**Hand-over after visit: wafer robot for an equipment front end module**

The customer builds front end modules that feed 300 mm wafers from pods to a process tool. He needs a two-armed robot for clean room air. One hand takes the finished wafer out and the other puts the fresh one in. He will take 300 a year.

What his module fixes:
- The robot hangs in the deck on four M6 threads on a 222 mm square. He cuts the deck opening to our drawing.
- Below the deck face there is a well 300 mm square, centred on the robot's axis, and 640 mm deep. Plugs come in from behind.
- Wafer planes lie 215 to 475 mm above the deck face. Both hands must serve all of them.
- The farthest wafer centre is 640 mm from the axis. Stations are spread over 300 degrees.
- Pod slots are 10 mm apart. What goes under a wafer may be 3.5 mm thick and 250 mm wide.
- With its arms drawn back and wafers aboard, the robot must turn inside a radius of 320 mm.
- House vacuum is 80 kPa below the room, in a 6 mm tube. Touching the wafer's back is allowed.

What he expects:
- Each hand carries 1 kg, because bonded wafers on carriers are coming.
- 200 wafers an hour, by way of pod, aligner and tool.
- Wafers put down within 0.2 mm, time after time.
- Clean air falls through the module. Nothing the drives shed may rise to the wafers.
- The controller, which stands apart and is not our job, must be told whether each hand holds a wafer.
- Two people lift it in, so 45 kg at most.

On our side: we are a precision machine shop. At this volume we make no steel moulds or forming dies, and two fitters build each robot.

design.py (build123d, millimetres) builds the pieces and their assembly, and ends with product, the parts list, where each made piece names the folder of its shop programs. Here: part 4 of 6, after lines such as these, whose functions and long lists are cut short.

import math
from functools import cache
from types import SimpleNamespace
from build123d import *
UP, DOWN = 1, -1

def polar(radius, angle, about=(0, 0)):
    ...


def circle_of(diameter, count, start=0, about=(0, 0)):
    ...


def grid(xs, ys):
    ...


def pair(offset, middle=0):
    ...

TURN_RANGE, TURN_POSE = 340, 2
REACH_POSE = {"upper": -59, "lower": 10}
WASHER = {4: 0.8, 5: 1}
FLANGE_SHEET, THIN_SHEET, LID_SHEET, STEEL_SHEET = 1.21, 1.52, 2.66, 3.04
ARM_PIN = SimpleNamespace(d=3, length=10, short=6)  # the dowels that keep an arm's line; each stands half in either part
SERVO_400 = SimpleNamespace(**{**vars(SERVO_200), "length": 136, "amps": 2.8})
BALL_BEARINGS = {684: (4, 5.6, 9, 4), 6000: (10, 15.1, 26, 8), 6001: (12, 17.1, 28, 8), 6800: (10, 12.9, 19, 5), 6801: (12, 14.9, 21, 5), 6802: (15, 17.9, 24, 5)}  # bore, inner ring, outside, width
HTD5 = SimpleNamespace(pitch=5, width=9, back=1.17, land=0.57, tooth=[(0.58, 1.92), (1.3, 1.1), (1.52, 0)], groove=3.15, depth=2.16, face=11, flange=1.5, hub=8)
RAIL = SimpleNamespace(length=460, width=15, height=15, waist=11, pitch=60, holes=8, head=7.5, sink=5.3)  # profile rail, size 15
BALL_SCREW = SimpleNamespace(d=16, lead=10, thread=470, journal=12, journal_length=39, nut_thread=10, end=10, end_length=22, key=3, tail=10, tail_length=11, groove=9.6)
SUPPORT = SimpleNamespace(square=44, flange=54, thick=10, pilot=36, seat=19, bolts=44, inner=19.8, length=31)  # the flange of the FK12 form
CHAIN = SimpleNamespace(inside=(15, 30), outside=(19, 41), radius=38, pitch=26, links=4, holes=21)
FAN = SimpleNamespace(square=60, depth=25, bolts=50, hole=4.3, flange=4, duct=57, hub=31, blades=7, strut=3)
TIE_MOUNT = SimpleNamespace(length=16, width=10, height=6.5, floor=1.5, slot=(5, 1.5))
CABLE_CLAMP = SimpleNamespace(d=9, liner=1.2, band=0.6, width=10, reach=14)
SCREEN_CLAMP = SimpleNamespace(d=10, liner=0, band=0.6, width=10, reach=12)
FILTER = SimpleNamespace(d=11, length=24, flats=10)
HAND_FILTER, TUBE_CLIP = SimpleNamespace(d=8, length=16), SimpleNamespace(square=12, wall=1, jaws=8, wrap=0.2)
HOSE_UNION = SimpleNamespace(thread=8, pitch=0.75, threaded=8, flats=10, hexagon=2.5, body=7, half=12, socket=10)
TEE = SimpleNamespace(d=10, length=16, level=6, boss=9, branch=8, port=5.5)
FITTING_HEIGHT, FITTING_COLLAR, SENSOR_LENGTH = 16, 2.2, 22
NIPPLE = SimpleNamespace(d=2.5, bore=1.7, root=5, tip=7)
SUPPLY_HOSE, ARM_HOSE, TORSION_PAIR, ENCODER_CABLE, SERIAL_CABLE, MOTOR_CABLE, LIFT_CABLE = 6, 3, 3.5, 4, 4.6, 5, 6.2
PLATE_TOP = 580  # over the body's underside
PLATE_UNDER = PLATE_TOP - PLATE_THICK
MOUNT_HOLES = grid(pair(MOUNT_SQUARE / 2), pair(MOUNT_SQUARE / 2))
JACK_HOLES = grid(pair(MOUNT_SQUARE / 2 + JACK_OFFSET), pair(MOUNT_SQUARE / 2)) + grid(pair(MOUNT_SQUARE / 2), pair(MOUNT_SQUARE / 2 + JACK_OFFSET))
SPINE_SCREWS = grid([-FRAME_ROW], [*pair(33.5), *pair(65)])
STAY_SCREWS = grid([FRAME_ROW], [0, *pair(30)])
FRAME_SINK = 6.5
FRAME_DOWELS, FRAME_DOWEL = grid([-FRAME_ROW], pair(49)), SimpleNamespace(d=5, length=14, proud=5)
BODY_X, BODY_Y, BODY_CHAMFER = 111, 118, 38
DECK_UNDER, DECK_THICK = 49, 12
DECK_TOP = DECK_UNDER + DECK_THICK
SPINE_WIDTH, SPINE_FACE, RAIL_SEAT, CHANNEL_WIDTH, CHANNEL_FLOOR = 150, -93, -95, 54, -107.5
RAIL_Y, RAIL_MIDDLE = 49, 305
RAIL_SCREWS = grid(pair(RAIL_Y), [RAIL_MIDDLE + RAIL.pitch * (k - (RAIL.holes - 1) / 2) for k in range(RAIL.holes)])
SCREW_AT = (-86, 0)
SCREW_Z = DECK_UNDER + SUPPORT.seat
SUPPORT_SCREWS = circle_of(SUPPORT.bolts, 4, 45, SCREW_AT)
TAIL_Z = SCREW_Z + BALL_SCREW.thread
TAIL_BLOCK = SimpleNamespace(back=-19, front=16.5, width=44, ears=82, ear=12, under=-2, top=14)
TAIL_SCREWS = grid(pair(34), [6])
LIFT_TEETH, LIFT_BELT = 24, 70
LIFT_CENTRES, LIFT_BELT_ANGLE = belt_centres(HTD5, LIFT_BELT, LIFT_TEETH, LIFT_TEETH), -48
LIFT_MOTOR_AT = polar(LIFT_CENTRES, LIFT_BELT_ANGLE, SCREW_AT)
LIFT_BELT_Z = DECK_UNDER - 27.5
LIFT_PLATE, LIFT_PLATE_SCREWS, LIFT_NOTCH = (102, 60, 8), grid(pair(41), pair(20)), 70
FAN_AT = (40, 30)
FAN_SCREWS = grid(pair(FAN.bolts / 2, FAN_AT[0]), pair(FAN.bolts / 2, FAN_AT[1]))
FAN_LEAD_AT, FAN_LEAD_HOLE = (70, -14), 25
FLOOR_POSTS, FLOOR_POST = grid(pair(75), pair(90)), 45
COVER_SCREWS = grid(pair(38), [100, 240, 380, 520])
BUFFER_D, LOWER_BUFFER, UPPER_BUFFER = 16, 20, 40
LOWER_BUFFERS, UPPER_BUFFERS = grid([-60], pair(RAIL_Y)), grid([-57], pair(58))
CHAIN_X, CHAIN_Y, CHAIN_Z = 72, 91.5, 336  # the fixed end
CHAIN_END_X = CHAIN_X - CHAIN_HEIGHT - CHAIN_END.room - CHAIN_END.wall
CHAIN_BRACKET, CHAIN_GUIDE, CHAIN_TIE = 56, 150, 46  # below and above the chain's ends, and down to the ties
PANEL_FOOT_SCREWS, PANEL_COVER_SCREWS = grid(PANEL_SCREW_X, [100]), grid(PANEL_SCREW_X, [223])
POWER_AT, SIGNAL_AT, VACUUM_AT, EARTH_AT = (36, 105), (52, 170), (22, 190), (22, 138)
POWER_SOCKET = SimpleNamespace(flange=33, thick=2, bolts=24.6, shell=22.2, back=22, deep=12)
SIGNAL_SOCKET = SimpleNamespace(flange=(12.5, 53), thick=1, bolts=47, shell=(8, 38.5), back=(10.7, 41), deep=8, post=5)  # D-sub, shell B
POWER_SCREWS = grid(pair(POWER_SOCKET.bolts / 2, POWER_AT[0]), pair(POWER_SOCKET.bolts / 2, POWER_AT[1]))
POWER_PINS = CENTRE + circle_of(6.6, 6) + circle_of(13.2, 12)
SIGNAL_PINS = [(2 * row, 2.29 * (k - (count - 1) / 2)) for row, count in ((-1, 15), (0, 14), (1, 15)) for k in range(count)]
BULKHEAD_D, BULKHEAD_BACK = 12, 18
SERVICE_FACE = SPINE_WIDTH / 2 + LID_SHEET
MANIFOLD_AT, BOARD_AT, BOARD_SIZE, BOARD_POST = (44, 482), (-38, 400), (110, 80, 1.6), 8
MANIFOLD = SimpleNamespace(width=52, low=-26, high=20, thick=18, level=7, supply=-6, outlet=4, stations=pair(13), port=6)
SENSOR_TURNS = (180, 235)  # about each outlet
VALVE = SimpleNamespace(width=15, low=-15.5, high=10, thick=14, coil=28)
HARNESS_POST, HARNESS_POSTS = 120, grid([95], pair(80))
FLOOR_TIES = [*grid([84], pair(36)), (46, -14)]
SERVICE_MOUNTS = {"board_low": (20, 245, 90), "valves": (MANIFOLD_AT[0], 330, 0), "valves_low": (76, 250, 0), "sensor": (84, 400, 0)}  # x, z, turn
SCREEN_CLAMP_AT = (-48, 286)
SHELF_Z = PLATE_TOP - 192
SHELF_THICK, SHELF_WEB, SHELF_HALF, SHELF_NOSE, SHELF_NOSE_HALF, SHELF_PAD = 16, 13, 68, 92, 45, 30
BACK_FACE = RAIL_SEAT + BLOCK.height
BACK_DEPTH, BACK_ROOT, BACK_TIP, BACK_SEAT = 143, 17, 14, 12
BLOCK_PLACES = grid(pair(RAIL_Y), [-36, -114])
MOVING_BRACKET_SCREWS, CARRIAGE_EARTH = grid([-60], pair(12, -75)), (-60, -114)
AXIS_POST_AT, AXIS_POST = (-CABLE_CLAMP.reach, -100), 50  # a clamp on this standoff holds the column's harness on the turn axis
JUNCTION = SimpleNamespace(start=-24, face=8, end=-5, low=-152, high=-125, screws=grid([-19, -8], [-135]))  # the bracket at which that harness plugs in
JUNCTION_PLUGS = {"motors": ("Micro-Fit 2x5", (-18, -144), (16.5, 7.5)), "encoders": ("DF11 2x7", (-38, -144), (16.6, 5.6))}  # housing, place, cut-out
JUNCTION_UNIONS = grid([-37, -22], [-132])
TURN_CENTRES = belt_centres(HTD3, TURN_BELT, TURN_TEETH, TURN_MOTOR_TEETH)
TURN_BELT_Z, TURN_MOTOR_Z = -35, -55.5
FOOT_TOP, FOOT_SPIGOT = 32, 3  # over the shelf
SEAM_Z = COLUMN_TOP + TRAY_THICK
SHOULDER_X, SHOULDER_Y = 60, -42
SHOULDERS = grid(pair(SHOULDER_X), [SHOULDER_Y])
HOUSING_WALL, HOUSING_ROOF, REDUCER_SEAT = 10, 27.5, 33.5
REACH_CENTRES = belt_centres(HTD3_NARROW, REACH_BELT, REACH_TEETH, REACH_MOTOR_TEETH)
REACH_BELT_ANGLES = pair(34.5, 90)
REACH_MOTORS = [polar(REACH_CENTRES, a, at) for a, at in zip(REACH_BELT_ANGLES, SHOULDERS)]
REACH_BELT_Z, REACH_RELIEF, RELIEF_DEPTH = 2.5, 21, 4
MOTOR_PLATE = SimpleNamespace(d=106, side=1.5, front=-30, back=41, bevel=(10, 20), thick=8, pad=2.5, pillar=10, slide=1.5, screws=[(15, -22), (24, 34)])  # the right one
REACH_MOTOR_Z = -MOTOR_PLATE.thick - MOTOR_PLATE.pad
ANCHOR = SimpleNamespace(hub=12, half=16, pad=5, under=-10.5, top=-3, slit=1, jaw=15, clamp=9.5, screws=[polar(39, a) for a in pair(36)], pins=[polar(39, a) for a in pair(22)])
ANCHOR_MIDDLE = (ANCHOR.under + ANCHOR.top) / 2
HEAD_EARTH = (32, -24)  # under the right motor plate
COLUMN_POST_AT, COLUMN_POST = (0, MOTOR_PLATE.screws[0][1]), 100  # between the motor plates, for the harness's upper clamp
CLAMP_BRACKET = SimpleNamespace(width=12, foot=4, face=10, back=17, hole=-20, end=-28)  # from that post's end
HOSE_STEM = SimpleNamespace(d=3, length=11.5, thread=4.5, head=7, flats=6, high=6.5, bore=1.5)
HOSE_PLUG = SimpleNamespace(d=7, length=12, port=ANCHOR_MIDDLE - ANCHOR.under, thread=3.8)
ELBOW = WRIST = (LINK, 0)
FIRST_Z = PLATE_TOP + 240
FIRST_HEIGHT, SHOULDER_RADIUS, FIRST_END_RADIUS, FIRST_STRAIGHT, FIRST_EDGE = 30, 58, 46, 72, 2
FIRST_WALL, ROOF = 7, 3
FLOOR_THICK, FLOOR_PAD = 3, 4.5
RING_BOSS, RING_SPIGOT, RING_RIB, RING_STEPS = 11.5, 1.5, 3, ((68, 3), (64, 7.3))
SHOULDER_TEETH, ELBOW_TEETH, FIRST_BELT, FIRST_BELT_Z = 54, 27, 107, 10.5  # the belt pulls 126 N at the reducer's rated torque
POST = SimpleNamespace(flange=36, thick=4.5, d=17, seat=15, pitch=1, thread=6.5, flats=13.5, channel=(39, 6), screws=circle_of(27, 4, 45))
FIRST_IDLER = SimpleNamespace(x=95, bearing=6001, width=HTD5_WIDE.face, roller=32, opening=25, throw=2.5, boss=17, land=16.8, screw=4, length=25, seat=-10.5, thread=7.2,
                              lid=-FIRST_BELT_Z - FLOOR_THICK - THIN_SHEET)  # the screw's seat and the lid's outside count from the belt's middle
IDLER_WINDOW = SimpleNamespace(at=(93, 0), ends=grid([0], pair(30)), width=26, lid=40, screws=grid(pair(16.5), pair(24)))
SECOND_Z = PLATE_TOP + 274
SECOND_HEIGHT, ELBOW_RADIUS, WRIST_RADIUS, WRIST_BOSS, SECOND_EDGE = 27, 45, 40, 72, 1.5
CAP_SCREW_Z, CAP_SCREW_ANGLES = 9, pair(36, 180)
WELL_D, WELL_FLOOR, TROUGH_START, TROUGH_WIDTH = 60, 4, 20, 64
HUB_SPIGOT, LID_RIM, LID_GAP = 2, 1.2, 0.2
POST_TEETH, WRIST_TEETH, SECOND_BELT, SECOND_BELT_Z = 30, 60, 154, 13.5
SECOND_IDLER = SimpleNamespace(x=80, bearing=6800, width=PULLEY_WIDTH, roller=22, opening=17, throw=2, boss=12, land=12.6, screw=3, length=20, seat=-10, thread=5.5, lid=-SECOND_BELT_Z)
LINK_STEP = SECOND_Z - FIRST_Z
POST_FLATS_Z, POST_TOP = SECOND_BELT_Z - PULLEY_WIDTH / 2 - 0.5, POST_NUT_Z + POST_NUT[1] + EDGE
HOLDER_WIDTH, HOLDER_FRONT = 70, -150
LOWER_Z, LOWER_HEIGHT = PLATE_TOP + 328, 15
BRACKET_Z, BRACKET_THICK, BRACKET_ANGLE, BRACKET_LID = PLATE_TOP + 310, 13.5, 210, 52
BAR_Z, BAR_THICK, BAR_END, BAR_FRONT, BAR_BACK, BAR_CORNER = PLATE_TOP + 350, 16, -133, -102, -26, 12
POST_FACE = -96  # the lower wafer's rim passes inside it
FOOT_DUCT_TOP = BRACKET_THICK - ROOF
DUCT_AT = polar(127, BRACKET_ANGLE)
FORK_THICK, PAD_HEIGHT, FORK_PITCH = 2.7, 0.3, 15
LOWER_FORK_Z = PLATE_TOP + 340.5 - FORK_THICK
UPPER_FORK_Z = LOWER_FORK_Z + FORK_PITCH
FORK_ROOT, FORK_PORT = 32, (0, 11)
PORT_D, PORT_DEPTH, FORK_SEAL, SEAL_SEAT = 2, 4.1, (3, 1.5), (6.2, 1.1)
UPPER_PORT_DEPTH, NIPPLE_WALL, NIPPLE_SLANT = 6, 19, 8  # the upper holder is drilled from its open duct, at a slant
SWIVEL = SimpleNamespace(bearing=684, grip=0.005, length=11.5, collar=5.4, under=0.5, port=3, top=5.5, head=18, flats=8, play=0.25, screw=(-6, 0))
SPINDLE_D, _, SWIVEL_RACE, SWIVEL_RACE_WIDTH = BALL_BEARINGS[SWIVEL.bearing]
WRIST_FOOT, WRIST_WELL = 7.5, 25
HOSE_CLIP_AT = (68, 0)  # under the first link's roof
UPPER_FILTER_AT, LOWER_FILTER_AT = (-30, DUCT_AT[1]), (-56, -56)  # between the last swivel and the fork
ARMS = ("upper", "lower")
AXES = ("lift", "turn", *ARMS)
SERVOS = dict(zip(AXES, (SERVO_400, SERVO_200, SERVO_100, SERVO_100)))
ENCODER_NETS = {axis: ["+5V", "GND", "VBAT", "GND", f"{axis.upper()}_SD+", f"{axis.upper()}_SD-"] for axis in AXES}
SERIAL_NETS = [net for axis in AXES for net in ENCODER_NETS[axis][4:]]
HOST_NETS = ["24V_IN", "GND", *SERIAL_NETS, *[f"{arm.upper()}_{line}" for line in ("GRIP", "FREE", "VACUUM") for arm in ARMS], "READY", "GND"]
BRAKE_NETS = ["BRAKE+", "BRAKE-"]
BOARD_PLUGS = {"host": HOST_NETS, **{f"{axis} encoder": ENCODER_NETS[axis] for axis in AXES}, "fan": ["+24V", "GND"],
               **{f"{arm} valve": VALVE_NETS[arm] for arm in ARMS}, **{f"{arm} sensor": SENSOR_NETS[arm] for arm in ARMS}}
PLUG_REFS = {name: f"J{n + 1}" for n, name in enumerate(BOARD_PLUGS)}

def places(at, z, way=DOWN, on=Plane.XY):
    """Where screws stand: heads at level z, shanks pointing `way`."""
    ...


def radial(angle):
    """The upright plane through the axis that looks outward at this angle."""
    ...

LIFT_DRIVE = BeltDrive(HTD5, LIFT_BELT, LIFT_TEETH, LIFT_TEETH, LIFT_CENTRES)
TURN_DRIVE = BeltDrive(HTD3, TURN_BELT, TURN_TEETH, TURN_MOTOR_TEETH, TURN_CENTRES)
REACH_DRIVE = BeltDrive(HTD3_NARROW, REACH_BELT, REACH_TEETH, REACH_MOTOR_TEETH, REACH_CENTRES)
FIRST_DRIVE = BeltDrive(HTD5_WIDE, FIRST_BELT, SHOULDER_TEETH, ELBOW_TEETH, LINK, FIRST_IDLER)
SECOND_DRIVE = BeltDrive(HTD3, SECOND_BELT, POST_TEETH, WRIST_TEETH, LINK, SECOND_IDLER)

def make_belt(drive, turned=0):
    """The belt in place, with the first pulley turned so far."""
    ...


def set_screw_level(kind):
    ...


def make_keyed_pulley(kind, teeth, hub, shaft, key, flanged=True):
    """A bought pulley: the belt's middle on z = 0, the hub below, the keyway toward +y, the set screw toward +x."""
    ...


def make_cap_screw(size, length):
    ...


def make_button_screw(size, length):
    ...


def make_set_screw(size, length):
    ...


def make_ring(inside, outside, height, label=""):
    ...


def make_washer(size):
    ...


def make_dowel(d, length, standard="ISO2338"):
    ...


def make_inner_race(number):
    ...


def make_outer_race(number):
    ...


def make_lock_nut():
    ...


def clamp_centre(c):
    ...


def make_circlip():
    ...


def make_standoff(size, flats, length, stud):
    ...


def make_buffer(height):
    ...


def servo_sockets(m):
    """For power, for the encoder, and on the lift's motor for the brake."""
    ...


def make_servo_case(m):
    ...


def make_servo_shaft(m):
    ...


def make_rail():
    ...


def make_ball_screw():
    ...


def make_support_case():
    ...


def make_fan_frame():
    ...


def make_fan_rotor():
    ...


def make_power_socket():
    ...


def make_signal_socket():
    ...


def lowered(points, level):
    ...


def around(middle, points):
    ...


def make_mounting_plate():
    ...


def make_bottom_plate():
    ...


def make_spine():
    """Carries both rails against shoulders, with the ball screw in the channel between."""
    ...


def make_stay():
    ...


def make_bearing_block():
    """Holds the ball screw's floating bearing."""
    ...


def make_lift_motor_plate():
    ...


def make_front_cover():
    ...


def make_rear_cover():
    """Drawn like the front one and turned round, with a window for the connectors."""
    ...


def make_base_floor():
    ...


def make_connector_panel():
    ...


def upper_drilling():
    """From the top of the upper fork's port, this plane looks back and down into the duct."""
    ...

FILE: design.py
# ======== Where things sit. A site is a body and a frame on it; an arm's sites come in twos, the upper arm's first.

HERE, FLIP, ON_FRONT = Location(), Rot(0, 180, 0), Plane.XZ.location
LINK_ANGLES = (180 + REACH_POSE["upper"], -REACH_POSE["lower"])


def up(z):
    return Pos(0, 0, z)


def turned(angle):
    return Rot(0, 0, angle)


def spots(at, z=0):
    return [Pos(x, y, z) for x, y in at]


def within(sites, shift=HERE, body=None):
    """Sites shifted from others, all alike or each by its own; `body` moves them to another body, where {} is the arm's name."""
    shifts = shift if isinstance(shift, list) else [shift] * len(sites)
    return [(body.format(arm) if body else on, frame * move) for arm, (on, frame), move in zip(ARMS, sites, shifts)]


def idler_sites(links, drive, z):
    """Two eccentrics in each of these links, and their rollers."""
    eccentrics = [(body, frame * spot) for body, frame in links for spot in spots(drive.idlers, z)]
    return eccentrics, [(body.replace("link", f"idler {n % 2 + 1}"), frame) for n, (body, frame) in enumerate(eccentrics)]


BASE = [("base", HERE)]
LIFT_LINE = within(BASE, Pos(*SCREW_AT, LIFT_BELT_Z) * turned(LIFT_BELT_ANGLE))
LIFT_SCREW = within(LIFT_LINE, up(SCREW_Z - LIFT_BELT_Z), "lift screw")
LIFT_SCREW_PULLEY = within(LIFT_LINE, body="lift screw")
LIFT_MOTOR = within(BASE, Pos(*LIFT_MOTOR_AT, DECK_UNDER) * turned(-90) * FLIP)
LIFT_MOTOR_PULLEY = within(LIFT_LINE, Pos(LIFT_CENTRES, 0) * turned(LIFT_DRIVE.phase) * FLIP, "lift motor")
FAN_FRAME = within(BASE, Pos(*FAN_AT, DECK_UNDER - FAN.depth))
FAN_ROTOR = within(FAN_FRAME, body="fan")
SERVICES = within(BASE, ON_FRONT * up(SERVICE_FACE))
VALVE_BLOCK = within(SERVICES, Pos(*MANIFOLD_AT) * turned(180))
BOARD = within(SERVICES, Pos(*BOARD_AT))
TEES = within(VALVE_BLOCK * 2, [port * turned(a) for port, a in zip(places(grid(MANIFOLD.stations, [MANIFOLD.level]), -MANIFOLD.high - FILTER.length, UP, Plane.XZ), SENSOR_TURNS)])
SENSORS = within(TEES, places([(0, TEE.level)], TEE.branch, DOWN, Plane.YZ)[0])
SCREENS = within(SERVICES, Pos(*SCREEN_CLAMP_AT))

CARRIAGE = [("carriage", up(SHELF_Z))]
RAIL_BLOCKS = [Pos(RAIL_SEAT, y, z) * Rot(180 * (k % 2), 0, 0) for k, (y, z) in enumerate(BLOCK_PLACES)]  # on each rail their grease nipples point apart
TURN_INPUT = within(CARRIAGE, body="turn input")
TURN_MOTOR = within(CARRIAGE, Pos(TURN_CENTRES, 0, TURN_MOTOR_Z))
TURN_MOTOR_PULLEY = within(CARRIAGE, Pos(TURN_CENTRES, 0, TURN_BELT_Z) * turned(TURN_DRIVE.phase), "turn motor")

TURRET = within(CARRIAGE, turned(TURN_POSE), "turret")
COLUMN = within(TURRET, up(FOOT_TOP))
SEAM = within(TURRET, up(SEAM_Z - SHELF_Z))
SHOULDER = within(SEAM * 2, spots(SHOULDERS))
ANCHORS = within(SHOULDER, [turned(180), HERE])
SHOULDER_POST = within(SHOULDER, up(FIRST_Z - SEAM_Z))
REACH_MOTOR = within(SEAM * 2, [spot * turned(180) for spot in spots(REACH_MOTORS, REACH_MOTOR_Z)])
REACH_LINE = within(SHOULDER, [up(REACH_BELT_Z) * turned(a) for a in REACH_BELT_ANGLES])
REACH_INPUT = within(REACH_LINE, up(REDUCER_SEAT - REACH_BELT_Z), "{} reach input")
REACH_MOTOR_PULLEY = within(REACH_LINE, Pos(REACH_CENTRES, 0) * turned(REACH_DRIVE.phase) * FLIP, "{} reach motor")
COLUMN_POST_END = within(SEAM, Pos(*COLUMN_POST_AT, -MOTOR_PLATE.pad - COLUMN_POST))
CABLE_CLAMPS = (within(CARRIAGE, places([AXIS_POST_AT], BACK_FACE + BACK_SEAT + AXIS_POST, DOWN, Plane.YZ))  # the column's harness twists between these two
                + within(COLUMN_POST_END, radial(180).location * Pos(0, CLAMP_BRACKET.hole, -CLAMP_BRACKET.face) * turned(180)))

HOSE_UNIONS = within(CARRIAGE * 2, places(JUNCTION_UNIONS, -JUNCTION.face - THIN_SHEET, UP, Plane.XZ))
TIE_MOUNTS = {  # the harness lies along each one's y
    **{f"{side}_floor": ("base", spot) for side, spot in zip(("front", "rear", "lift"), spots(FLOOR_TIES, DECK_TOP))},
    **{name: within(SERVICES, Pos(x, z) * turned(angle))[0] for name, (x, z, angle) in SERVICE_MOUNTS.items()},
}
TIE_SITES = list(TIE_MOUNTS.values())

FIRST = within(SHOULDER_POST, [turned(a) for a in LINK_ANGLES], "{} first link")
FIRST_END = within(FIRST, Pos(*ELBOW))
SECOND = within(FIRST_END, [up(LINK_STEP) * turned(180 - 2 * a) for a in LINK_ANGLES], "{} second link")
ELBOW_SHAFT = within(SECOND, up(-LINK_STEP))
SECOND_END = within(SECOND, Pos(*WRIST))
WRIST_SHAFT = within(SECOND_END, [turned(a - 180) for a in LINK_ANGLES], "{} hand")
FIRST_IDLERS, FIRST_ROLLERS = idler_sites(FIRST, FIRST_DRIVE, FIRST_BELT_Z)
SECOND_IDLERS, SECOND_ROLLERS = idler_sites(SECOND, SECOND_DRIVE, SECOND_BELT_Z)
IDLER_LIDS = within(FIRST, Pos(*IDLER_WINDOW.at, -FLOOR_THICK - THIN_SHEET))
UPPER_HAND, LOWER_HAND = ([site] for site in within(WRIST_SHAFT, up(-SECOND_Z)))
FORKS = within(UPPER_HAND + LOWER_HAND, [Pos(SHOULDER_X, HOLDER_FRONT, UPPER_FORK_Z), Pos(-SHOULDER_X, HOLDER_FRONT, LOWER_FORK_Z)])
DRILLINGS = (within(UPPER_HAND, up(BAR_Z) * upper_drilling().location)  # the upper fork is fed from above, the lower from below
             + within(FORKS[1:], Pos(*FORK_PORT, -PORT_DEPTH) * Rot(-90, 0, 0)))
SHOULDER_SHAFTS = within(ANCHORS, up(FIRST_Z - SEAM_Z))
HOSE_STEMS = within(ANCHORS, Pos(-ANCHOR.hub, 0, ANCHOR_MIDDLE) * Rot(0, -90, 0))
HOSE_PLUGS = within(ANCHORS, up(ANCHOR.under))
SWIVELS = within(SECOND, up(POST_TOP)) + within(SECOND_END, up(WRIST_FOOT) * FLIP)
SWIVEL_SEATS = within(FIRST_END, up(LINK_STEP + POST_TOP)) + within(WRIST_SHAFT, up(WRIST_FOOT) * FLIP)
HAND_FILTERS = within(within(UPPER_HAND + LOWER_HAND, [Pos(*UPPER_FILTER_AT, BAR_Z + BAR_THICK - ROOF), Pos(*LOWER_FILTER_AT, LOWER_FORK_Z + FORK_THICK) * turned(225)]),
                      up(-HAND_FILTER.d / 2 - TUBE_CLIP.wall))
HOSE_CLIPS = within(FIRST, Pos(*HOSE_CLIP_AT, FIRST_HEIGHT - ROOF - ARM_HOSE / 2 - TUBE_CLIP.wall))
NIPPLES = {  # along an arm's vacuum line; each points along its z
    "hose stem": within(HOSE_STEMS, up(HOSE_STEM.high)),
    "hose plug": within(HOSE_PLUGS, up(HOSE_PLUG.length)),
    **{f"{joint} swivel": within(SWIVELS[2 * n:], Pos(SWIVEL.head / 2, 0, SWIVEL.port) * Rot(0, 90, 0)) for n, joint in enumerate(("elbow", "wrist"))},
    "elbow post": within(FIRST_END, Pos(-POST.flange / 2, 0, -POST.thick / 2) * Rot(0, -90, 0)),
    "wrist shaft": within(WRIST_SHAFT, up(WRIST_WELL)),
    "fork": within(DRILLINGS, [up(y - FORK_PORT[1]) for y in (NIPPLE_WALL, FORK_ROOT)]),
}

FITTED, DESIGNATION = {}, {}


def fit(name, part, sites, at=HERE):
    """Copies of a piece at the same places on every site; notes each copy's name, body and site."""
    fitted = [(k, body, frame * spot) for k, (body, frame) in enumerate(sites) for spot in (at if isinstance(at, list) else [at])]
    FITTED[name] = [(f"{name}-{n + 1}", body, k) for n, (k, body, _) in enumerate(fitted)]
    if part.label.startswith(("ISO", "BEARING", "ORING")):
        DESIGNATION[name] = part.label
    return [place * part for _, _, place in fitted]


def on_shaft(kind, shaft, length):
    """The set screw in a bought pulley's hub."""
    return places([(0, set_screw_level(kind))], shaft / 2 + length, DOWN, Plane.YZ)


def on_panel(at, out=0):
    return places(at, -BODY_Y - out, UP, Plane.XZ)


def copies(name, site=None):
    return [copy for copy, _, k in FITTED[name] if site in (None, k)]


def nipple(where, k):
    return f"Nipple-{2 * list(NIPPLES).index(where) + k + 1}"


ABOVE, BELOW, LEFT, RIGHT, FRONT, REAR = [0, 0, 1], [0, 0, -1], [-1, 0, 0], [1, 0, 0], [0, -1, 0], [0, 1, 0]


def point(site, at=(0, 0, 0)):
    return [round(v, 3) for v in (site[1] * Pos(*at)).position]


def heading(site, angle):
    """A level direction in a site's frame."""
    return [round(v, 5) for v in (site[1] * Pos(*polar(1, angle))).position - site[1].position]


def put(way, travel, *names, site=None):
    """One step for each name; 'A + B' go in together, '@A' is a group and 'A-2' a single copy."""
    return [{"put": [copy for one in name.split(" + ") for copy in (copies(one, site) if one in FITTED else [one])], "from": way, "travel": travel} for name in names]


def tie_number(name):
    return list(TIE_MOUNTS).index(name) + 1


def put_mounts(way, travel, *names):
    return put(way, travel, *(" + ".join(f"{piece}-{tie_number(name)}" for name in names) for piece in ("Tie mount", "Tie mount screw")))


def lay_belt(copy):
    return [{"put": [copy], "in_place": "wound"}]  # the belt is endless, and is looped on while slack


def group(name, steps):
    return [{"group": name, "steps": steps}]


def hinge(name, on, site, sense=UP, limits=None):
    return {"name": name, "type": "hinge", "on": on, "moves": site[0], "at": point(site), "axis": [0, 0, sense], **({"range": list(limits)} if limits else {})}


def arm_steps(k):
    """One arm is built on the bench: the first link takes the second link, its belt, the shoulder and the floor.

    All four idlers go in swung clear, with their screws loose. Once the post's nut is on, the arm is stretched out and they are set and locked from below."""
    arm = ARMS[k]

    def idlers(kind, rollers):
        steps = []
        for n in (2 * k, 2 * k + 1):
            name, races = rollers[n][0], [f"{kind} bearing inner-{2 * n + j} + {kind} bearing outer-{2 * n + j}" for j in (1, 2)]
            steps += group(name, put(ABOVE, 25, f"{kind} eccentric", *races, f"{kind} roller", site=n)) + put(BELOW, 45, f"@{name}", f"{kind} screw", site=n)
        return steps

    def swivel(joint, n):
        name, spigot = f"{arm} {joint} swivel", ABOVE if joint == "wrist" else BELOW
        races = [f"Swivel bearing inner-{2 * n + j} + Swivel bearing outer-{2 * n + j}" for j in (1, 2)]
        return (group(name, put(spigot, 15, "Swivel", *races, site=n) + put(heading(SWIVELS[n], 0), 10, nipple(f"{joint} swivel", k)))
                + put([-v for v in spigot], 15, "Swivel seal", f"@{name}", site=n))

    second = (put(BELOW, 45, "Second link", "Wrist bearing outer + Wrist bearing inner", "Wrist clamp ring", "Wrist clamp screw", "Wrist shaft", "Wrist pulley", "Wrist pulley screw", site=k)
              + put(ABOVE, 20, nipple("wrist shaft", k)) + lay_belt(f"{arm.title()} second belt-1") + idlers("Idler", SECOND_ROLLERS)
              + swivel("wrist", k + 2) + put(BELOW, 20, "Second link lid", "Second lid screw", "Swivel screw", site=k))
    shoulder = put(ABOVE, 90, "Reach reducer case + Reach reducer output + Reach reducer input", "Nut ring", "Drive ring", "Reach output screw", "Shoulder bearing inner + Shoulder bearing outer",
                   "Shoulder shaft", "Shoulder dowel", "Shoulder pulley", "Shoulder pulley screw", site=k)
    shoulder += group(f"{arm} hose plug", put(ABOVE, 10, "Hose plug", nipple("hose plug", k), site=k)) + put(BELOW, 25, f"@{arm} hose plug")
    post = put(heading(FIRST[k], 180), 15, "Elbow post", nipple("elbow post", k), site=k)
    return group(f"{arm} arm",
                 put(BELOW, 45, "First link", "Hose clip", "Floor dowel", "Elbow bearing outer + Elbow bearing inner", "Elbow clamp ring", "Elbow clamp screw", "Elbow shaft", site=k)
                 + group(f"{arm} forearm", second) + put(ABOVE, 45, f"@{arm} forearm", "Elbow screw", site=k)
                 + put(BELOW, 45, "Elbow dowel", "Elbow pulley", "Elbow flange", "Elbow pulley screw", site=k) + lay_belt(f"{arm.title()} first belt-1")
                 + group(f"{arm} shoulder", shoulder) + put(BELOW, 70, f"@{arm} shoulder", "Ring screw", site=k)
                 + idlers("Wide idler", FIRST_ROLLERS)
                 + group(f"{arm} post", post) + put(BELOW, 120, f"@{arm} post", "Link floor", "Post screw", "Link floor screw", "Pad screw", "Idler lid", "Idler lid screw", site=k)
                 + put(ABOVE, 40, "Post bearing inner + Post bearing outer", "Post spacer", "Post pulley", "Post flange", "Post nut", site=k)
                 + swivel("elbow", k) + put(ABOVE, 40, "Elbow cap", site=k)
                 + [step for copy, angle in zip(copies("Cap set screw", k), CAP_SCREW_ANGLES) for step in put(heading(SECOND[k], angle), 25, copy)])


def reach_drive_steps(k):
    name = f"{ARMS[k]} reach drive"
    drive = (put(BELOW, 100, "Reach motor plate", "Reach motor case + Reach motor shaft", "Reach motor screw", site=k) + put(ABOVE, 30, "Reach motor pulley", site=k)
             + put(heading(REACH_MOTOR_PULLEY[k], 0), 15, "Reach motor set screw", site=k))
    return group(name, drive) + put(BELOW, 100, f"@{name}") + lay_belt(f"Reach belt-{k + 1}")


def anchor_steps(k):
    name = f"{ARMS[k]} anchor"
    return (group(name, put(ABOVE, 15, "Shaft anchor", "Anchor dowel", site=k)) + put(BELOW, 30, f"@{name}", "Anchor screw", site=k)
            + put(heading(ANCHORS[k], -90), 30, "Anchor clamp screw", site=k) + put(heading(ANCHORS[k], 180), 15, "Hose stem", nipple("hose stem", k), site=k))


# ======== Wiring and hoses


def direction(site, toward):
    return [round(v, 5) + 0 for v in (site[1] * Pos(*toward)).position - site[1].position]


def ending(copy, by, site, at=(0, 0, 0), out=ABOVE, **more):
    """An end of a harness, with its place and directions in a site's frame."""
    return {"on": copy, "by": by, "at": point(site, at), "out": direction(site, out), **{key: direction(site, value) if key in ("row", "exit") else value for key, value in more.items()}}


def board_plug(name, **more):
    return {"board": "Interface board-1", "ref": PLUG_REFS[name], **more}


def nipple_end(where, k, **more):
    return ending(nipple(where, k), "fitting", NIPPLES[where][k], (0, 0, NIPPLE.tip), **more)


def hose(d, start, finish):
    return {"kind": "PU hose", "d": d, "from": start, "to": finish}


def on_mount(name, bundle):
    site = TIE_MOUNTS[name]
    return {"tie": f"Tie mount-{tie_number(name)}", "at": point(site, (0, 0, TIE_MOUNT.height + bundle / 2)), "along": direction(site, REAR)}


def taped_under(copy, site, at, roof, angle, **more):
    """Polyimide tape holds an arm's hose against the roof of a duct."""
    return {"by": "tape", "on": copy, "at": point(site, (*at, roof - ARM_HOSE / 2 - LID_GAP)), "along": heading(site, angle), **more}


def upright_tie(copy, at, site=BASE[0]):
    return {"tie": copy, "at": point(site, at), "along": ABOVE}


def panel_socket(copy, at, deep, contacts):
    site = ("base", on_panel([at])[0])
    pins = {str(n + 1): point(site, (*contact, -deep)) for n, contact in enumerate(contacts)}
    return ending(copy, "solder", site, (0, 0, -deep), BELOW, pins=pins)


def strip(body, at, along):
    """Where a screened cable's jacket ends and its cores go on singly."""
    return {"by": "strip", "body": body, "at": at, "along": along}


def junction_plug(name, out, mate, **more):
    """One half of a plug pair in the junction bracket."""
    housing, (x, z), _ = JUNCTION_PLUGS[name]
    return ending("Junction bracket-1", housing, CARRIAGE[0], (x, JUNCTION.face, z), out, row=RIGHT, mates=f"{mate}.{name}", **more)


def union_end(k, way, **more):
    return ending(f"Hose union-{k + 1}", "fitting", HOSE_UNIONS[k], (0, 0, way * HOSE_UNION.half), (0, 0, way), **more)


def feed_plug(out, mate):
    """One half of the plug pair behind the connector panel, from which the motor cables go into the drag chain."""
    return {"by": "Micro-Fit 2x7", "body": "base", "at": [66, 76, 108], "out": out, "row": REAR, "mates": f"{mate}.feed"}


def motor_plugs(axis):
    """A motor's ends for power, encoder and brake."""
    n = AXES.index(axis)
    case, site = ("Lift motor case-1", "Turn motor case-1", *copies("Reach motor case"))[n], (LIFT_MOTOR + TURN_MOTOR + REACH_MOTOR)[n]
    m, leaves = SERVOS[axis], LEFT if axis == "turn" else BELOW
    housings = {"power": ("Micro-Fit 2x2", {"row": RIGHT}), "encoder": ("DF11 2x3", {"row": RIGHT if leaves == BELOW else ABOVE, "exit": leaves}), "brake": ("Micro-Fit 2x1", {"row": RIGHT})}
    return {name: ending(case, by, site, (x, y + 0.15 * m.square, z), REAR, keyed="marked sleeve", **more) for (name, (by, more)), (x, y, z) in zip(housings.items(), servo_sockets(m))}


def phases(axis, start=0, finish=0):
    """A motor's phases and earth as net, pin, pin, colour and amps; so many pins are taken before them at either end."""
    amps = SERVOS[axis].amps
    lines = [(f"{axis.upper()}_{line}", colour, amps) for line, colour in zip("UVW", ("red", "white", "black"))] + [("PE", "green-yellow", 0)]
    return [[net, str(start + n), str(finish + n), colour, load] for n, (net, colour, load) in enumerate(lines, 1)]


def encoder_cores(axis, start=0, finish=0):
    colours = ("red", "black", "orange", "brown", "blue", "violet")
    return [[net, str(start + n), str(finish + n), colour, 0.15 * (n < 3)] for n, (net, colour) in enumerate(zip(ENCODER_NETS[axis], colours), 1)]


def singles(size, start, finish, cores):
    return [[net, f"{start}.{a}", f"{finish}.{b}", f"{size} {colour}", amps] for net, a, b, colour, amps in cores]


def motor_cable(start, finish, cores, area=0.25, d=MOTOR_CABLE):
    return {"kind": f"4x{area} screened robot cable, 600 V", "d": d, "from": start, "to": finish, "cores": cores}


def panel_harness():
    """From the power socket's solder cups to the earth stud, the lift motor and the drag chain's plug."""
    ends = {"power": panel_socket("Power socket-1", POWER_AT, POWER_SOCKET.deep, POWER_PINS), "feed": feed_plug(BELOW, "Main"), "lift_power": motor_plugs("lift")["power"],
            "earth": ending("Earth screw-1", "ring M4", BASE[0], (EARTH_AT[0], BODY_Y - STEEL_SHEET, EARTH_AT[1]), RIGHT, row=FRONT),
            "lift_start": strip("base", [42, 62, 88], [0.1, -0.9, -0.4]), "lift_finish": strip("base", [54, -52, 80], [0.3, -0.8, 0.5])}
    wires = [["PE", start, finish, "AWG20 PTFE green-yellow"] for start, finish in (("power.1", "earth.1"), ("earth.1", "feed.13"))]
    wires += singles("0.5 mm2 600 V", "power", "lift_start", phases("lift", 1)) + singles("0.5 mm2 600 V", "lift_finish", "lift_power", phases("lift"))
    for n, axis in enumerate(AXES[1:]):
        wires += singles("0.25 mm2 PTFE 600 V", "power", "feed", phases(axis, 5 + 4 * n, 4 * n))
    holds = {"lift_floor": on_mount("lift_floor", LIFT_CABLE), "breakout": {"at": [48, 80, 86], "along": [0.5, -0.3, -0.8]}}
    return {"name": "Panel", "after": "Panel foot screw-1", "ends": ends, "holds": holds,
            "runs": [["power", 49, "lift_start", 82, "lift_floor", 41, "lift_finish", 60, "lift_power"], ["power", 38, "breakout", 28, "feed"], ["earth", 75, "breakout"]],
            "wires": wires, "cables": [motor_cable("lift_start", "lift_finish", phases("lift"), 0.5, LIFT_CABLE)]}


def motor_wiring():
    """Screened cables from the panel's plug and the board: to the lift's encoder, the turn motor and the junction bracket."""
    lift, turn = motor_plugs("lift"), motor_plugs("turn")
    ends = {"feed": feed_plug(ABOVE, "Panel"), "turn_finish": strip("carriage", [8, 27, 243], [0.95, -0.3, 0.1]),
            "lift_encoder": lift["encoder"], "brake": lift["brake"], "turn_power": turn["power"], "turn_encoder": turn["encoder"],
            **{name: junction_plug(name, REAR, "Column") for name in JUNCTION_PLUGS},
            **{f"{axis}_counter": board_plug(f"{axis} encoder", keyed="marked sleeve") for axis in AXES}}
    cables = [motor_cable("feed", "turn_finish", phases("turn")), *[motor_cable("feed", "motors", phases(arm, 4 + 4 * k, 4 * k)) for k, arm in enumerate(ARMS)]]
    for axis, finish, taken in zip(AXES, ("lift_encoder", "turn_encoder", "encoders", "encoders"), (0, 0, 0, 6)):
        cables.append({"kind": "6x0.08 screened robot cable, twisted pairs", "d": ENCODER_CABLE, "from": f"{axis}_counter", "to": finish, "cores": encoder_cores(axis, 0, taken)})
    return ends, singles("0.25 mm2 600 V", "turn_finish", "turn_power", phases("turn")), cables


def service_wiring():
    """Earth bonds, the host's signals, the brake's and the fan's leads and the vacuum hoses."""
    base = BASE[0]
    ends = {
        "signal": panel_socket("Signal socket-1", SIGNAL_AT, SIGNAL_SOCKET.deep, SIGNAL_PINS[:len(HOST_NETS + BRAKE_NETS)]),
        "host": board_plug("host"),
        "fan_plug": board_plug("fan"),
        "fan": ending("Fan frame-1", "lead", FAN_FRAME[0], (FAN.square / 2, -17, FAN.flange / 2), RIGHT, row=REAR),
        "carriage_earth": ending("Carriage earth screw-1", "ring M4", CARRIAGE[0], (CARRIAGE_EARTH[0], SHELF_HALF, CARRIAGE_EARTH[1]), BELOW, row=REAR),
        "bulkhead": ending("Vacuum bulkhead-1", "fitting", base, (VACUUM_AT[0], BODY_Y - BULKHEAD_BACK, VACUUM_AT[1]), FRONT),
        "supply": ending("Supply fitting-1", "fitting", VALVE_BLOCK[0], (0, MANIFOLD.high + FITTING_HEIGHT + FITTING_COLLAR, MANIFOLD.level), REAR)}
    earths = ["feed.13", "carriage_earth.1", "motors.9"]
    wires = [["PE", start, finish, "AWG20 PTFE green-yellow"] for start, finish in zip(earths, earths[1:])]
    for n, net in enumerate(HOST_NETS):
        if net not in SERIAL_NETS:
            colour = {"24V_IN": "red", "GND": "black"}.get(net, ("white", "grey")[n % 2])
            wires.append([net, f"signal.{n + 1}", f"host.{n + 1}", f"AWG26 PTFE {colour}", 0.6 * (n < 2)])
    for n, (net, colour) in enumerate(zip(BRAKE_NETS, ("yellow", "blue")), 1):
        wires.append([net, f"signal.{len(HOST_NETS) + n}", f"brake.{n}", f"AWG24 PTFE {colour}", 0.3])
    for n, (net, colour) in enumerate(zip(BOARD_PLUGS["fan"], ("red", "black"))):
        wires.append([net, f"fan_plug.{n + 1}", f"fan.{n + 1}", f"AWG26 {colour}", 0.1])
    hoses = [hose(SUPPLY_HOSE, "bulkhead", "supply")]
    for k, arm in enumerate(ARMS):
        ends[f"{arm}_outlet"] = ending(f"Outlet fitting-{k + 1}", "fitting", TEES[k], (0, 0, TEE.length + FITTING_HEIGHT + FITTING_COLLAR))
        ends[f"{arm}_union"] = union_end(k, UP)
        hoses.append(hose(ARM_HOSE, f"{arm}_outlet", f"{arm}_union"))
    return ends, wires, hoses


def serial_cable():
    """The encoders' serial pairs lie beside the motor leads on their way from the board to the signal socket, and so are screened."""
    colours = ("white", "brown", "green", "yellow", "grey", "pink", "blue", "red")
    pins = [str(HOST_NETS.index(net) + 1) for net in SERIAL_NETS]
    cores = [[net, pin, pin, colour, 0] for net, pin, colour in zip(SERIAL_NETS, pins, colours)]
    return {"kind": "8x0.08 screened cable, twisted pairs", "d": SERIAL_CABLE, "from": "signal", "to": "host", "cores": cores}


def clamped_by(copy, site, clamp, **more):
    x, z = clamp_centre(clamp)
    return {"by": copy, "at": point(site, (x, 0, z)), "along": ABOVE, **more}


def main_holds():
    bundles = {"board_low": 10, "valves": 9, "valves_low": 9, "front_floor": 15, "rear_floor": 15}
    holds = {name: on_mount(name, across) for name, across in bundles.items()}
    holds["board"] = clamped_by("Screen clamp-1", SCREENS[0], SCREEN_CLAMP)
    for n, (side, (x, y)) in enumerate(zip(("front", "rear"), HARNESS_POSTS)):
        for level, high in (("post", HARNESS_POST / 2), ("top", HARNESS_POST - 6)):
            holds[f"{side}_{level}"] = upright_tie(f"Harness post-{n + 1}", (x - 13, y, DECK_TOP + high))
    for name, x in (("moving", CHAIN_END_X + 9), ("fixed", CHAIN_X - 9)):
        holds[name] = upright_tie(f"{name.title()} chain bracket-1", (x, CHAIN_Y, CHAIN_Z - CHAIN_TIE))
    holds["breakout"] = {"at": [-21, 60, 251], "along": [0.1, -0.9, -0.4]}
    return holds


def main_runs():
    """Ends and holds in their order, with the length of harness between them."""
    in_chain = round(2 * (CHAIN_TIE + CHAIN.links * CHAIN.pitch) + math.pi * CHAIN.radius)
    return [
        {"via": ["host", 80, "board"], "cover": "twisted"},
        ["fan_plug", 95, "board"],
        *[[f"{axis}_counter", length, "board"] for axis, length in zip(AXES, (75, 75, 80, 85))],
        ["board", 150, "lift_encoder"],
        {"via": ["board", 82, "board_low", 108, "front_top", 55, "front_post", 78, "front_floor", 73, "rear_floor", 78, "rear_post", 55, "rear_top"], "cover": "ties"},
        {"via": ["rear_top", 120, "fixed"], "cover": "braid"},  # over the chain bracket's edge
        ["supply", 116, "valves"],
        *[[f"{arm}_outlet", 80, "valves"] for arm in ARMS],
        ["valves", 89, "valves_low", 77, "front_top"],
        ["brake", 110, "front_floor"],
        ["fan", 90, [*FAN_LEAD_AT, DECK_UNDER], [*FAN_LEAD_AT, DECK_TOP], "front_floor"],
        ["feed", 64, "rear_top"],
        {"via": ["signal", 79, "rear_post"], "cover": "twisted"},
        ["bulkhead", 120, "rear_post"],
        {"via": ["fixed", in_chain, "moving"], "chain": True, "in": "Drag chain-1"},
        ["moving", 55, "breakout"],
        *[["breakout", length, name] for name, length in zip(JUNCTION_PLUGS, (46, 55))],
        *[["breakout", length, f"{arm}_union"] for arm, length in zip(ARMS, (46, 42))],
        ["breakout", 55, "carriage_earth"],
        ["breakout", 48, "turn_finish", 100, [28, 42, 255], "turn_power"],
        ["breakout", 112, [6, 28, 250], [30, 38, 270], "turn_encoder"]]


def main_harness():
    """From the panel and the board along the floor, and through the drag chain to the carriage. All that runs in the chain unplugs at both ends."""
    motor_ends, motor_wires, motor_cables = motor_wiring()
    service_ends, service_wires, (supply_hose, *arm_feeds) = service_wiring()
    return {"name": "Main", "after": "Service plate screw-1", "ends": motor_ends | service_ends, "holds": main_holds(), "runs": main_runs(),
            "wires": motor_wires + service_wires, "cables": [supply_hose, *motor_cables, *arm_feeds, serial_cable()]}


def column_harness():
    """Straight up the turn axis: fine wires, two screened pairs and two hoses lie loose side by side, with no cover, and are clamped at mid-range.

    The 170 degrees each way are 490 a metre; the pairs bear 570, the hoses 670 and the wires 2,500. It is plugged to the head on the bench and let down the cable tube with it."""
    late = {"after": "Tray screw-1"}
    ends = {name: junction_plug(name, FRONT, "Main", **late) for name in JUNCTION_PLUGS}
    ends["earth"] = ending("Head earth screw-1", "ring M4", SEAM[0], (*HEAD_EARTH, REACH_MOTOR_Z), (*polar(1, 220), 0), row=BELOW)
    holds = {name: clamped_by(liner, site, CABLE_CLAMP, after=liner) for name, liner, site in zip(("axis", "column"), copies("Cable clamp liner"), CABLE_CLAMPS)}
    runs = [["motors", 65, "axis"], ["encoders", 90, "axis"], ["axis", 363, "column"], ["column", 145, point(SEAM[0], (-12, -30, -90)), "earth"]]
    wires, cables = [["PE", "motors.9", "earth.1", "AWG20 PTFE flex green-yellow"]], []
    for k, (arm, side) in enumerate(zip(ARMS, pair(1))):
        ends |= {f"{arm}_{name}": plug for name, plug in motor_plugs(arm).items()} | {f"{arm}_union": union_end(k, DOWN, **late), f"{arm}_shoulder": nipple_end("hose stem", k)}
        cores = encoder_cores(arm, 6 * k)
        wires += singles("0.25 mm2 PTFE flex 600 V", "motors", f"{arm}_power", phases(arm, 4 * k)) + singles("AWG26 PTFE flex", "encoders", f"{arm}_encoder", cores[:4])
        cables += [{"kind": "2x0.08 screened torsion cable, twisted pair", "d": TORSION_PAIR, "from": "encoders", "to": f"{arm}_encoder", "cores": cores[4:]},
                   hose(ARM_HOSE, f"{arm}_union", f"{arm}_shoulder")]
        runs += [[f"{arm}_union", 78, "axis"], ["column", 105, f"{arm}_power"], ["column", (59, 54)[k], f"{arm}_encoder"],
                 ["column", 148, point(SEAM[0], (side * 12, SHOULDER_Y, -35)), f"{arm}_shoulder"]]
    return {"name": "Column", "after": nipple("hose stem", 1), "ends": ends, "holds": holds, "runs": runs, "wires": wires, "cables": cables}


def unit_leads(k):
    """A valve's and a sensor's own leads, each to its plug on the board."""
    arm, m, block = ARMS[k], MANIFOLD, VALVE_BLOCK[0]
    valve = ending(f"Vacuum valve-{k + 1}", "lead", block, (m.stations[k], VALVE.high + VALVE.coil, m.thick + VALVE.thick / 2), REAR, row=RIGHT)
    sensor = ending(f"Vacuum sensor-{k + 1}", "lead", SENSORS[k], (0, 0, SENSOR_LENGTH), row=REAR)
    leads = []
    valve_run = {"via": ["unit", (70, 40)[k], "plug"]}
    sensor_run = ({"via": ["unit", 40, "tie", 110, [45, -100, 380], "plug"]}, {"via": ["unit", 114, [50, -112, 418], [-26, -111, 418], "plug"], "dressed": True})[k]
    for name, lead, run, colours, amps in (("valve", valve, valve_run, ("black", "red", "white"), 0.1), ("sensor", sensor, sensor_run, ("brown", "black", "blue"), 0.02)):
        cores = enumerate(zip(BOARD_PLUGS[f"{arm} {name}"], colours))
        leads.append({"name": f"{arm.title()} {name}", "after": f"Tie mount screw-{tie_number('sensor')}",
                      "ends": {"unit": lead, "plug": board_plug(f"{arm} {name}", keyed="marked sleeve")},
                      "holds": {"tie": on_mount("sensor", 3)} if "tie" in run["via"] else {}, "runs": [run],
                      "wires": [[net, f"unit.{n + 1}", f"plug.{n + 1}", f"AWG26 {colour}", amps] for n, (net, colour) in cores]})
    return leads


def arm_hose(k, name, start, run, finish, after, **holds):
    return {"name": f"{ARMS[k].title()} {name} hose", "after": after, "ends": {"in": start, "out": finish},
            "holds": holds, "runs": [["in", *run, "out"]], "cables": [hose(ARM_HOSE, "in", "out")]}


def filter_end(k, way):
    return ending(f"Hand filter-{k + 1}", "fitting", HAND_FILTERS[k], (way * (HAND_FILTER.length / 2 + NIPPLE.tip), 0, 0), (way, 0, 0))


def first_link_hose(k):
    """In one length up the shoulder shaft, where it twists 63 degrees each way, and between the belt's runs to the elbow.

    It is threaded before the shoulder goes into the link, and clipped at mid-range; clip and far end lie open while the floor is off."""
    link, roof = FIRST[k], FIRST_HEIGHT - ROOF
    clip = {"by": f"Hose clip-{k + 1}", "at": point(HOSE_CLIPS[k]), "along": heading(link, 0), "after": copies("Ring screw", k)[0]}
    run = [128, point(link, (0, 0, RING_BOSS)), point(link, (18, 0, roof - 2)), "roof", 74]
    return arm_hose(k, "first link", nipple_end("hose plug", k), run, nipple_end("elbow post", k, after=f"@{ARMS[k]} post"), nipple("hose plug", k), roof=clip)


def second_link_hose(k):
    roof = taped_under(f"Second link-{k + 1}", SECOND[k], (SECOND_IDLER.x, 0), SECOND_HEIGHT - ROOF, 0)
    run = [78, "roof", 75, point(SECOND[k], (125, 0, 4.5))]
    return arm_hose(k, "second link", nipple_end("elbow swivel", k), run, nipple_end("wrist swivel", k), f"@{ARMS[k]} wrist swivel", roof=roof)


def upper_hand_hoses():
    """Along the bracket's foot and up its post to the filter, and on through the holder."""
    hand = UPPER_HAND[0]
    mouth, foot = (taped_under("Bracket foot-1", hand, polar(out, BRACKET_ANGLE), BRACKET_Z + FOOT_DUCT_TOP, BRACKET_ANGLE, after="Bracket screw-1") for out in (62, 90))
    post = [point(hand, at) for at in ((*polar(112, BRACKET_ANGLE), BRACKET_Z + 5), (*DUCT_AT, BAR_Z - 10), (POST_FACE + 6, DUCT_AT[1], BAR_Z + 9))]
    run = [74, point(hand, (*polar(14, BRACKET_ANGLE), BRACKET_Z + 10)), "mouth", 28, "foot", 132, *post]
    return [arm_hose(0, "hand", nipple_end("wrist shaft", 0), run, filter_end(0, -1), "Hand filter-1", mouth=mouth, foot=foot),
            arm_hose(0, "fork", filter_end(0, 1), [115, point(hand, (SHOULDER_X, BAR_FRONT, BAR_Z + 9))], nipple_end("fork", 0), "Hand filter-1")]


def lower_hand_hoses():
    run = [86, point(LOWER_HAND[0], (*polar(25, 225), LOWER_Z + 7))]
    return [arm_hose(1, "hand", nipple_end("wrist shaft", 1), run, filter_end(1, -1), "Hand filter-2"), arm_hose(1, "fork", filter_end(1, 1), [49], nipple_end("fork", 1), "Hand filter-2")]


if __name__ == "__main__":
    shoulder_bearing, post_bearing = up(RING_BOSS - BALL_BEARINGS[6801][3]), WELL_FLOOR - BALL_BEARINGS[6802][3]
    wide_bearings, idler_bearings = ([up(-i.width / 2), HERE] for i in (FIRST_IDLER, SECOND_IDLER))
    wide_screw, idler_screw = (places([(i.throw, 0)], i.seat, UP) for i in (FIRST_IDLER, SECOND_IDLER))
    swivel_bearings = [up(-n * SWIVEL_RACE_WIDTH) for n in (1, 2)]
    arm_pin, half_pin = make_dowel(ARM_PIN.d, ARM_PIN.length), ARM_PIN.length / 2
    m = MANIFOLD
    assembly = Compound(children=[
        *fit("Bottom plate", make_bottom_plate(), BASE, up(DECK_UNDER)),  # Bottom plate
        *fit("Spine", make_spine(), BASE, up(DECK_TOP)),  # Spine
        *fit("Stay", make_stay(), BASE, up(DECK_TOP)),  # Stay
        *fit("Mounting plate", make_mounting_plate(), BASE, up(PLATE_UNDER)),  # Mounting plate
        *fit("Spine screw", make_cap_screw(6, 16), BASE, places(SPINE_SCREWS, DECK_UNDER + FRAME_SINK, UP)),  # Spine screw
        *fit("Frame dowel", make_dowel(FRAME_DOWEL.d, FRAME_DOWEL.length), BASE, places(FRAME_DOWELS, DECK_TOP - FRAME_DOWEL.proud) + places(FRAME_DOWELS, PLATE_UNDER + FRAME_DOWEL.proud, UP)),  # Frame dowel
        *fit("Stay screw", make_cap_screw(6, 16), BASE, places(STAY_SCREWS, DECK_UNDER + FRAME_SINK, UP)),  # Stay screw
        *fit("Top plate screw", make_cap_screw(6, 16), BASE, places(SPINE_SCREWS + STAY_SCREWS, PLATE_TOP - FRAME_SINK)),  # Top plate screw
        *fit("Mounting screw", make_cap_screw(6, 20), BASE, places(MOUNT_HOLES, PLATE_TOP - FRAME_SINK)),  # Mounting screw
        *fit("Levelling screw", make_set_screw(6, 10), BASE, places(JACK_HOLES, PLATE_UNDER + 10)),  # Levelling screw
        *fit("Rail", make_rail(), BASE, spots(grid([RAIL_SEAT], pair(RAIL_Y)), RAIL_MIDDLE)),  # Rail
        *fit("Rail screw", make_cap_screw(4, 16), BASE, places(RAIL_SCREWS, RAIL_SEAT + RAIL.height - RAIL.sink, DOWN, Plane.YZ)),  # Rail screw
        *fit("Lower buffer", make_buffer(LOWER_BUFFER), BASE, spots(LOWER_BUFFERS, DECK_TOP)),  # Lower buffer
        *fit("Screw support", make_support_case(), BASE, Pos(*SCREW_AT, SCREW_Z)),  # Screw support
        *fit("Screw support inner", make_ring(BALL_SCREW.journal, SUPPORT.inner, SUPPORT.length), LIFT_SCREW, up(-SUPPORT.length)),  # Screw support inner
        *fit("Support screw", make_cap_screw(4, 20), BASE, places(SUPPORT_SCREWS, DECK_UNDER - SUPPORT.thick, UP)),  # Support screw
        *fit("Ball screw", make_ball_screw(), LIFT_SCREW),  # Ball screw
        *fit("Support nut", make_lock_nut(), LIFT_SCREW, up(-SUPPORT.length) * FLIP),  # Support nut

        *fit("Bearing block", make_bearing_block(), BASE, Pos(*SCREW_AT, TAIL_Z)),  # Bearing block
        *fit("Bearing block screw", make_cap_screw(5, 20), BASE, places(lowered(TAIL_SCREWS, -TAIL_Z), SPINE_FACE + TAIL_BLOCK.ear, DOWN, Plane.YZ)),  # Bearing block screw
        *fit("Tail bearing outer", make_outer_race(6000), BASE, Pos(*SCREW_AT, TAIL_Z)),  # Tail bearing outer
        *fit("Tail bearing inner", make_inner_race(6000), LIFT_SCREW, up(BALL_SCREW.thread)),  # Tail bearing inner
        *fit("Circlip", make_circlip(), LIFT_SCREW, up(BALL_SCREW.thread + BALL_BEARINGS[6000][3])),  # Circlip
        *fit("Lift screw pulley", make_keyed_pulley(HTD5, LIFT_TEETH, 28, BALL_SCREW.end, BALL_SCREW.key, flanged=False), LIFT_SCREW_PULLEY),  # Lift screw pulley
        *fit("Lift screw set screw", make_set_screw(4, 8), LIFT_SCREW_PULLEY, on_shaft(HTD5, BALL_SCREW.end, 8)),  # Lift screw set screw
        *fit("Lift motor plate", make_lift_motor_plate(), BASE, Pos(*LIFT_MOTOR_AT, DECK_UNDER)),  # Lift motor plate
        *fit("Lift plate washer", make_washer(5), BASE, places(around(LIFT_MOTOR_AT, LIFT_PLATE_SCREWS), DECK_UNDER - LIFT_PLATE[2], UP)),  # Lift plate washer
        *fit("Lift plate screw", make_cap_screw(5, 20), BASE, places(around(LIFT_MOTOR_AT, LIFT_PLATE_SCREWS), DECK_UNDER - LIFT_PLATE[2] - WASHER[5], UP)),  # Lift plate screw
        *fit("Lift motor case", make_servo_case(SERVO_400), LIFT_MOTOR),  # Lift motor case
        *fit("Lift motor shaft", make_servo_shaft(SERVO_400), LIFT_MOTOR_PULLEY, up(LIFT_BELT_Z - DECK_UNDER)),  # Lift motor shaft
        *fit("Lift motor screw", make_cap_screw(5, 16), LIFT_MOTOR, places(circle_of(SERVO_400.bolts, 4, 45), -SERVO_400.flange, UP)),  # Lift motor screw
        *fit("Lift motor pulley", make_keyed_pulley(HTD5, LIFT_TEETH, 28, SERVO_400.shaft, SERVO_400.key), LIFT_MOTOR_PULLEY),  # Lift motor pulley
        *fit("Lift motor set screw", make_set_screw(4, 6), LIFT_MOTOR_PULLEY, on_shaft(HTD5, SERVO_400.shaft, 6)),  # Lift motor set screw
        *fit("Lift belt", make_belt(LIFT_DRIVE), LIFT_LINE),  # Lift belt
        *fit("Fan frame", make_fan_frame(), FAN_FRAME),  # Fan frame
        *fit("Fan rotor", make_fan_rotor(), FAN_ROTOR),  # Fan rotor
        *fit("Fan screw", make_cap_screw(4, 35), BASE, places(FAN_SCREWS, DECK_UNDER - FAN.depth, UP)),  # Fan screw
        *fit("Floor standoff", make_standoff(4, 7, FLOOR_POST, 8), BASE, places(FLOOR_POSTS, DECK_UNDER, UP)),  # Floor standoff
        *fit("Base floor", make_base_floor(), BASE, up(DECK_UNDER - FLOOR_POST)),  # Base floor
        *fit("Base floor screw", make_button_screw(4, 8), BASE, places(FLOOR_POSTS, DECK_UNDER - FLOOR_POST - THIN_SHEET, UP)),  # Base floor screw
        *fit("Front cover", make_front_cover(), BASE),  # Front cover
        *fit("Rear cover", make_rear_cover(), BASE, turned(180)),  # Rear cover
        *fit("Left cover screw", make_button_screw(4, 8), BASE, places(COVER_SCREWS, -BODY_X - THIN_SHEET, UP, Plane.YZ)),  # Left cover screw
        *fit("Right cover screw", make_button_screw(4, 8), BASE, places(COVER_SCREWS, BODY_X + THIN_SHEET, DOWN, Plane.YZ)),  # Right cover screw
        *fit("Connector panel", make_connector_panel(), BASE, up(DECK_TOP)),  # Connector panel
        *fit("Panel foot screw", make_cap_screw(4, 10), BASE, places(PANEL_FOOT_SCREWS, DECK_TOP + STEEL_SHEET)),  # Panel foot screw
        *fit("Panel cover screw", make_button_screw(3, 6), BASE, on_panel(PANEL_COVER_SCREWS, THIN_SHEET)),  # Panel cover screw
        *fit("Power socket", make_power_socket(), BASE, on_panel([POWER_AT])),  # Power socket
        *fit("Signal socket", make_signal_socket(), BASE, on_panel([SIGNAL_AT])),  # Signal socket
        *fit("Socket screw", make_button_screw(3, 6), BASE, on_panel(POWER_SCREWS, POWER_SOCKET.thick)),  # Socket screw
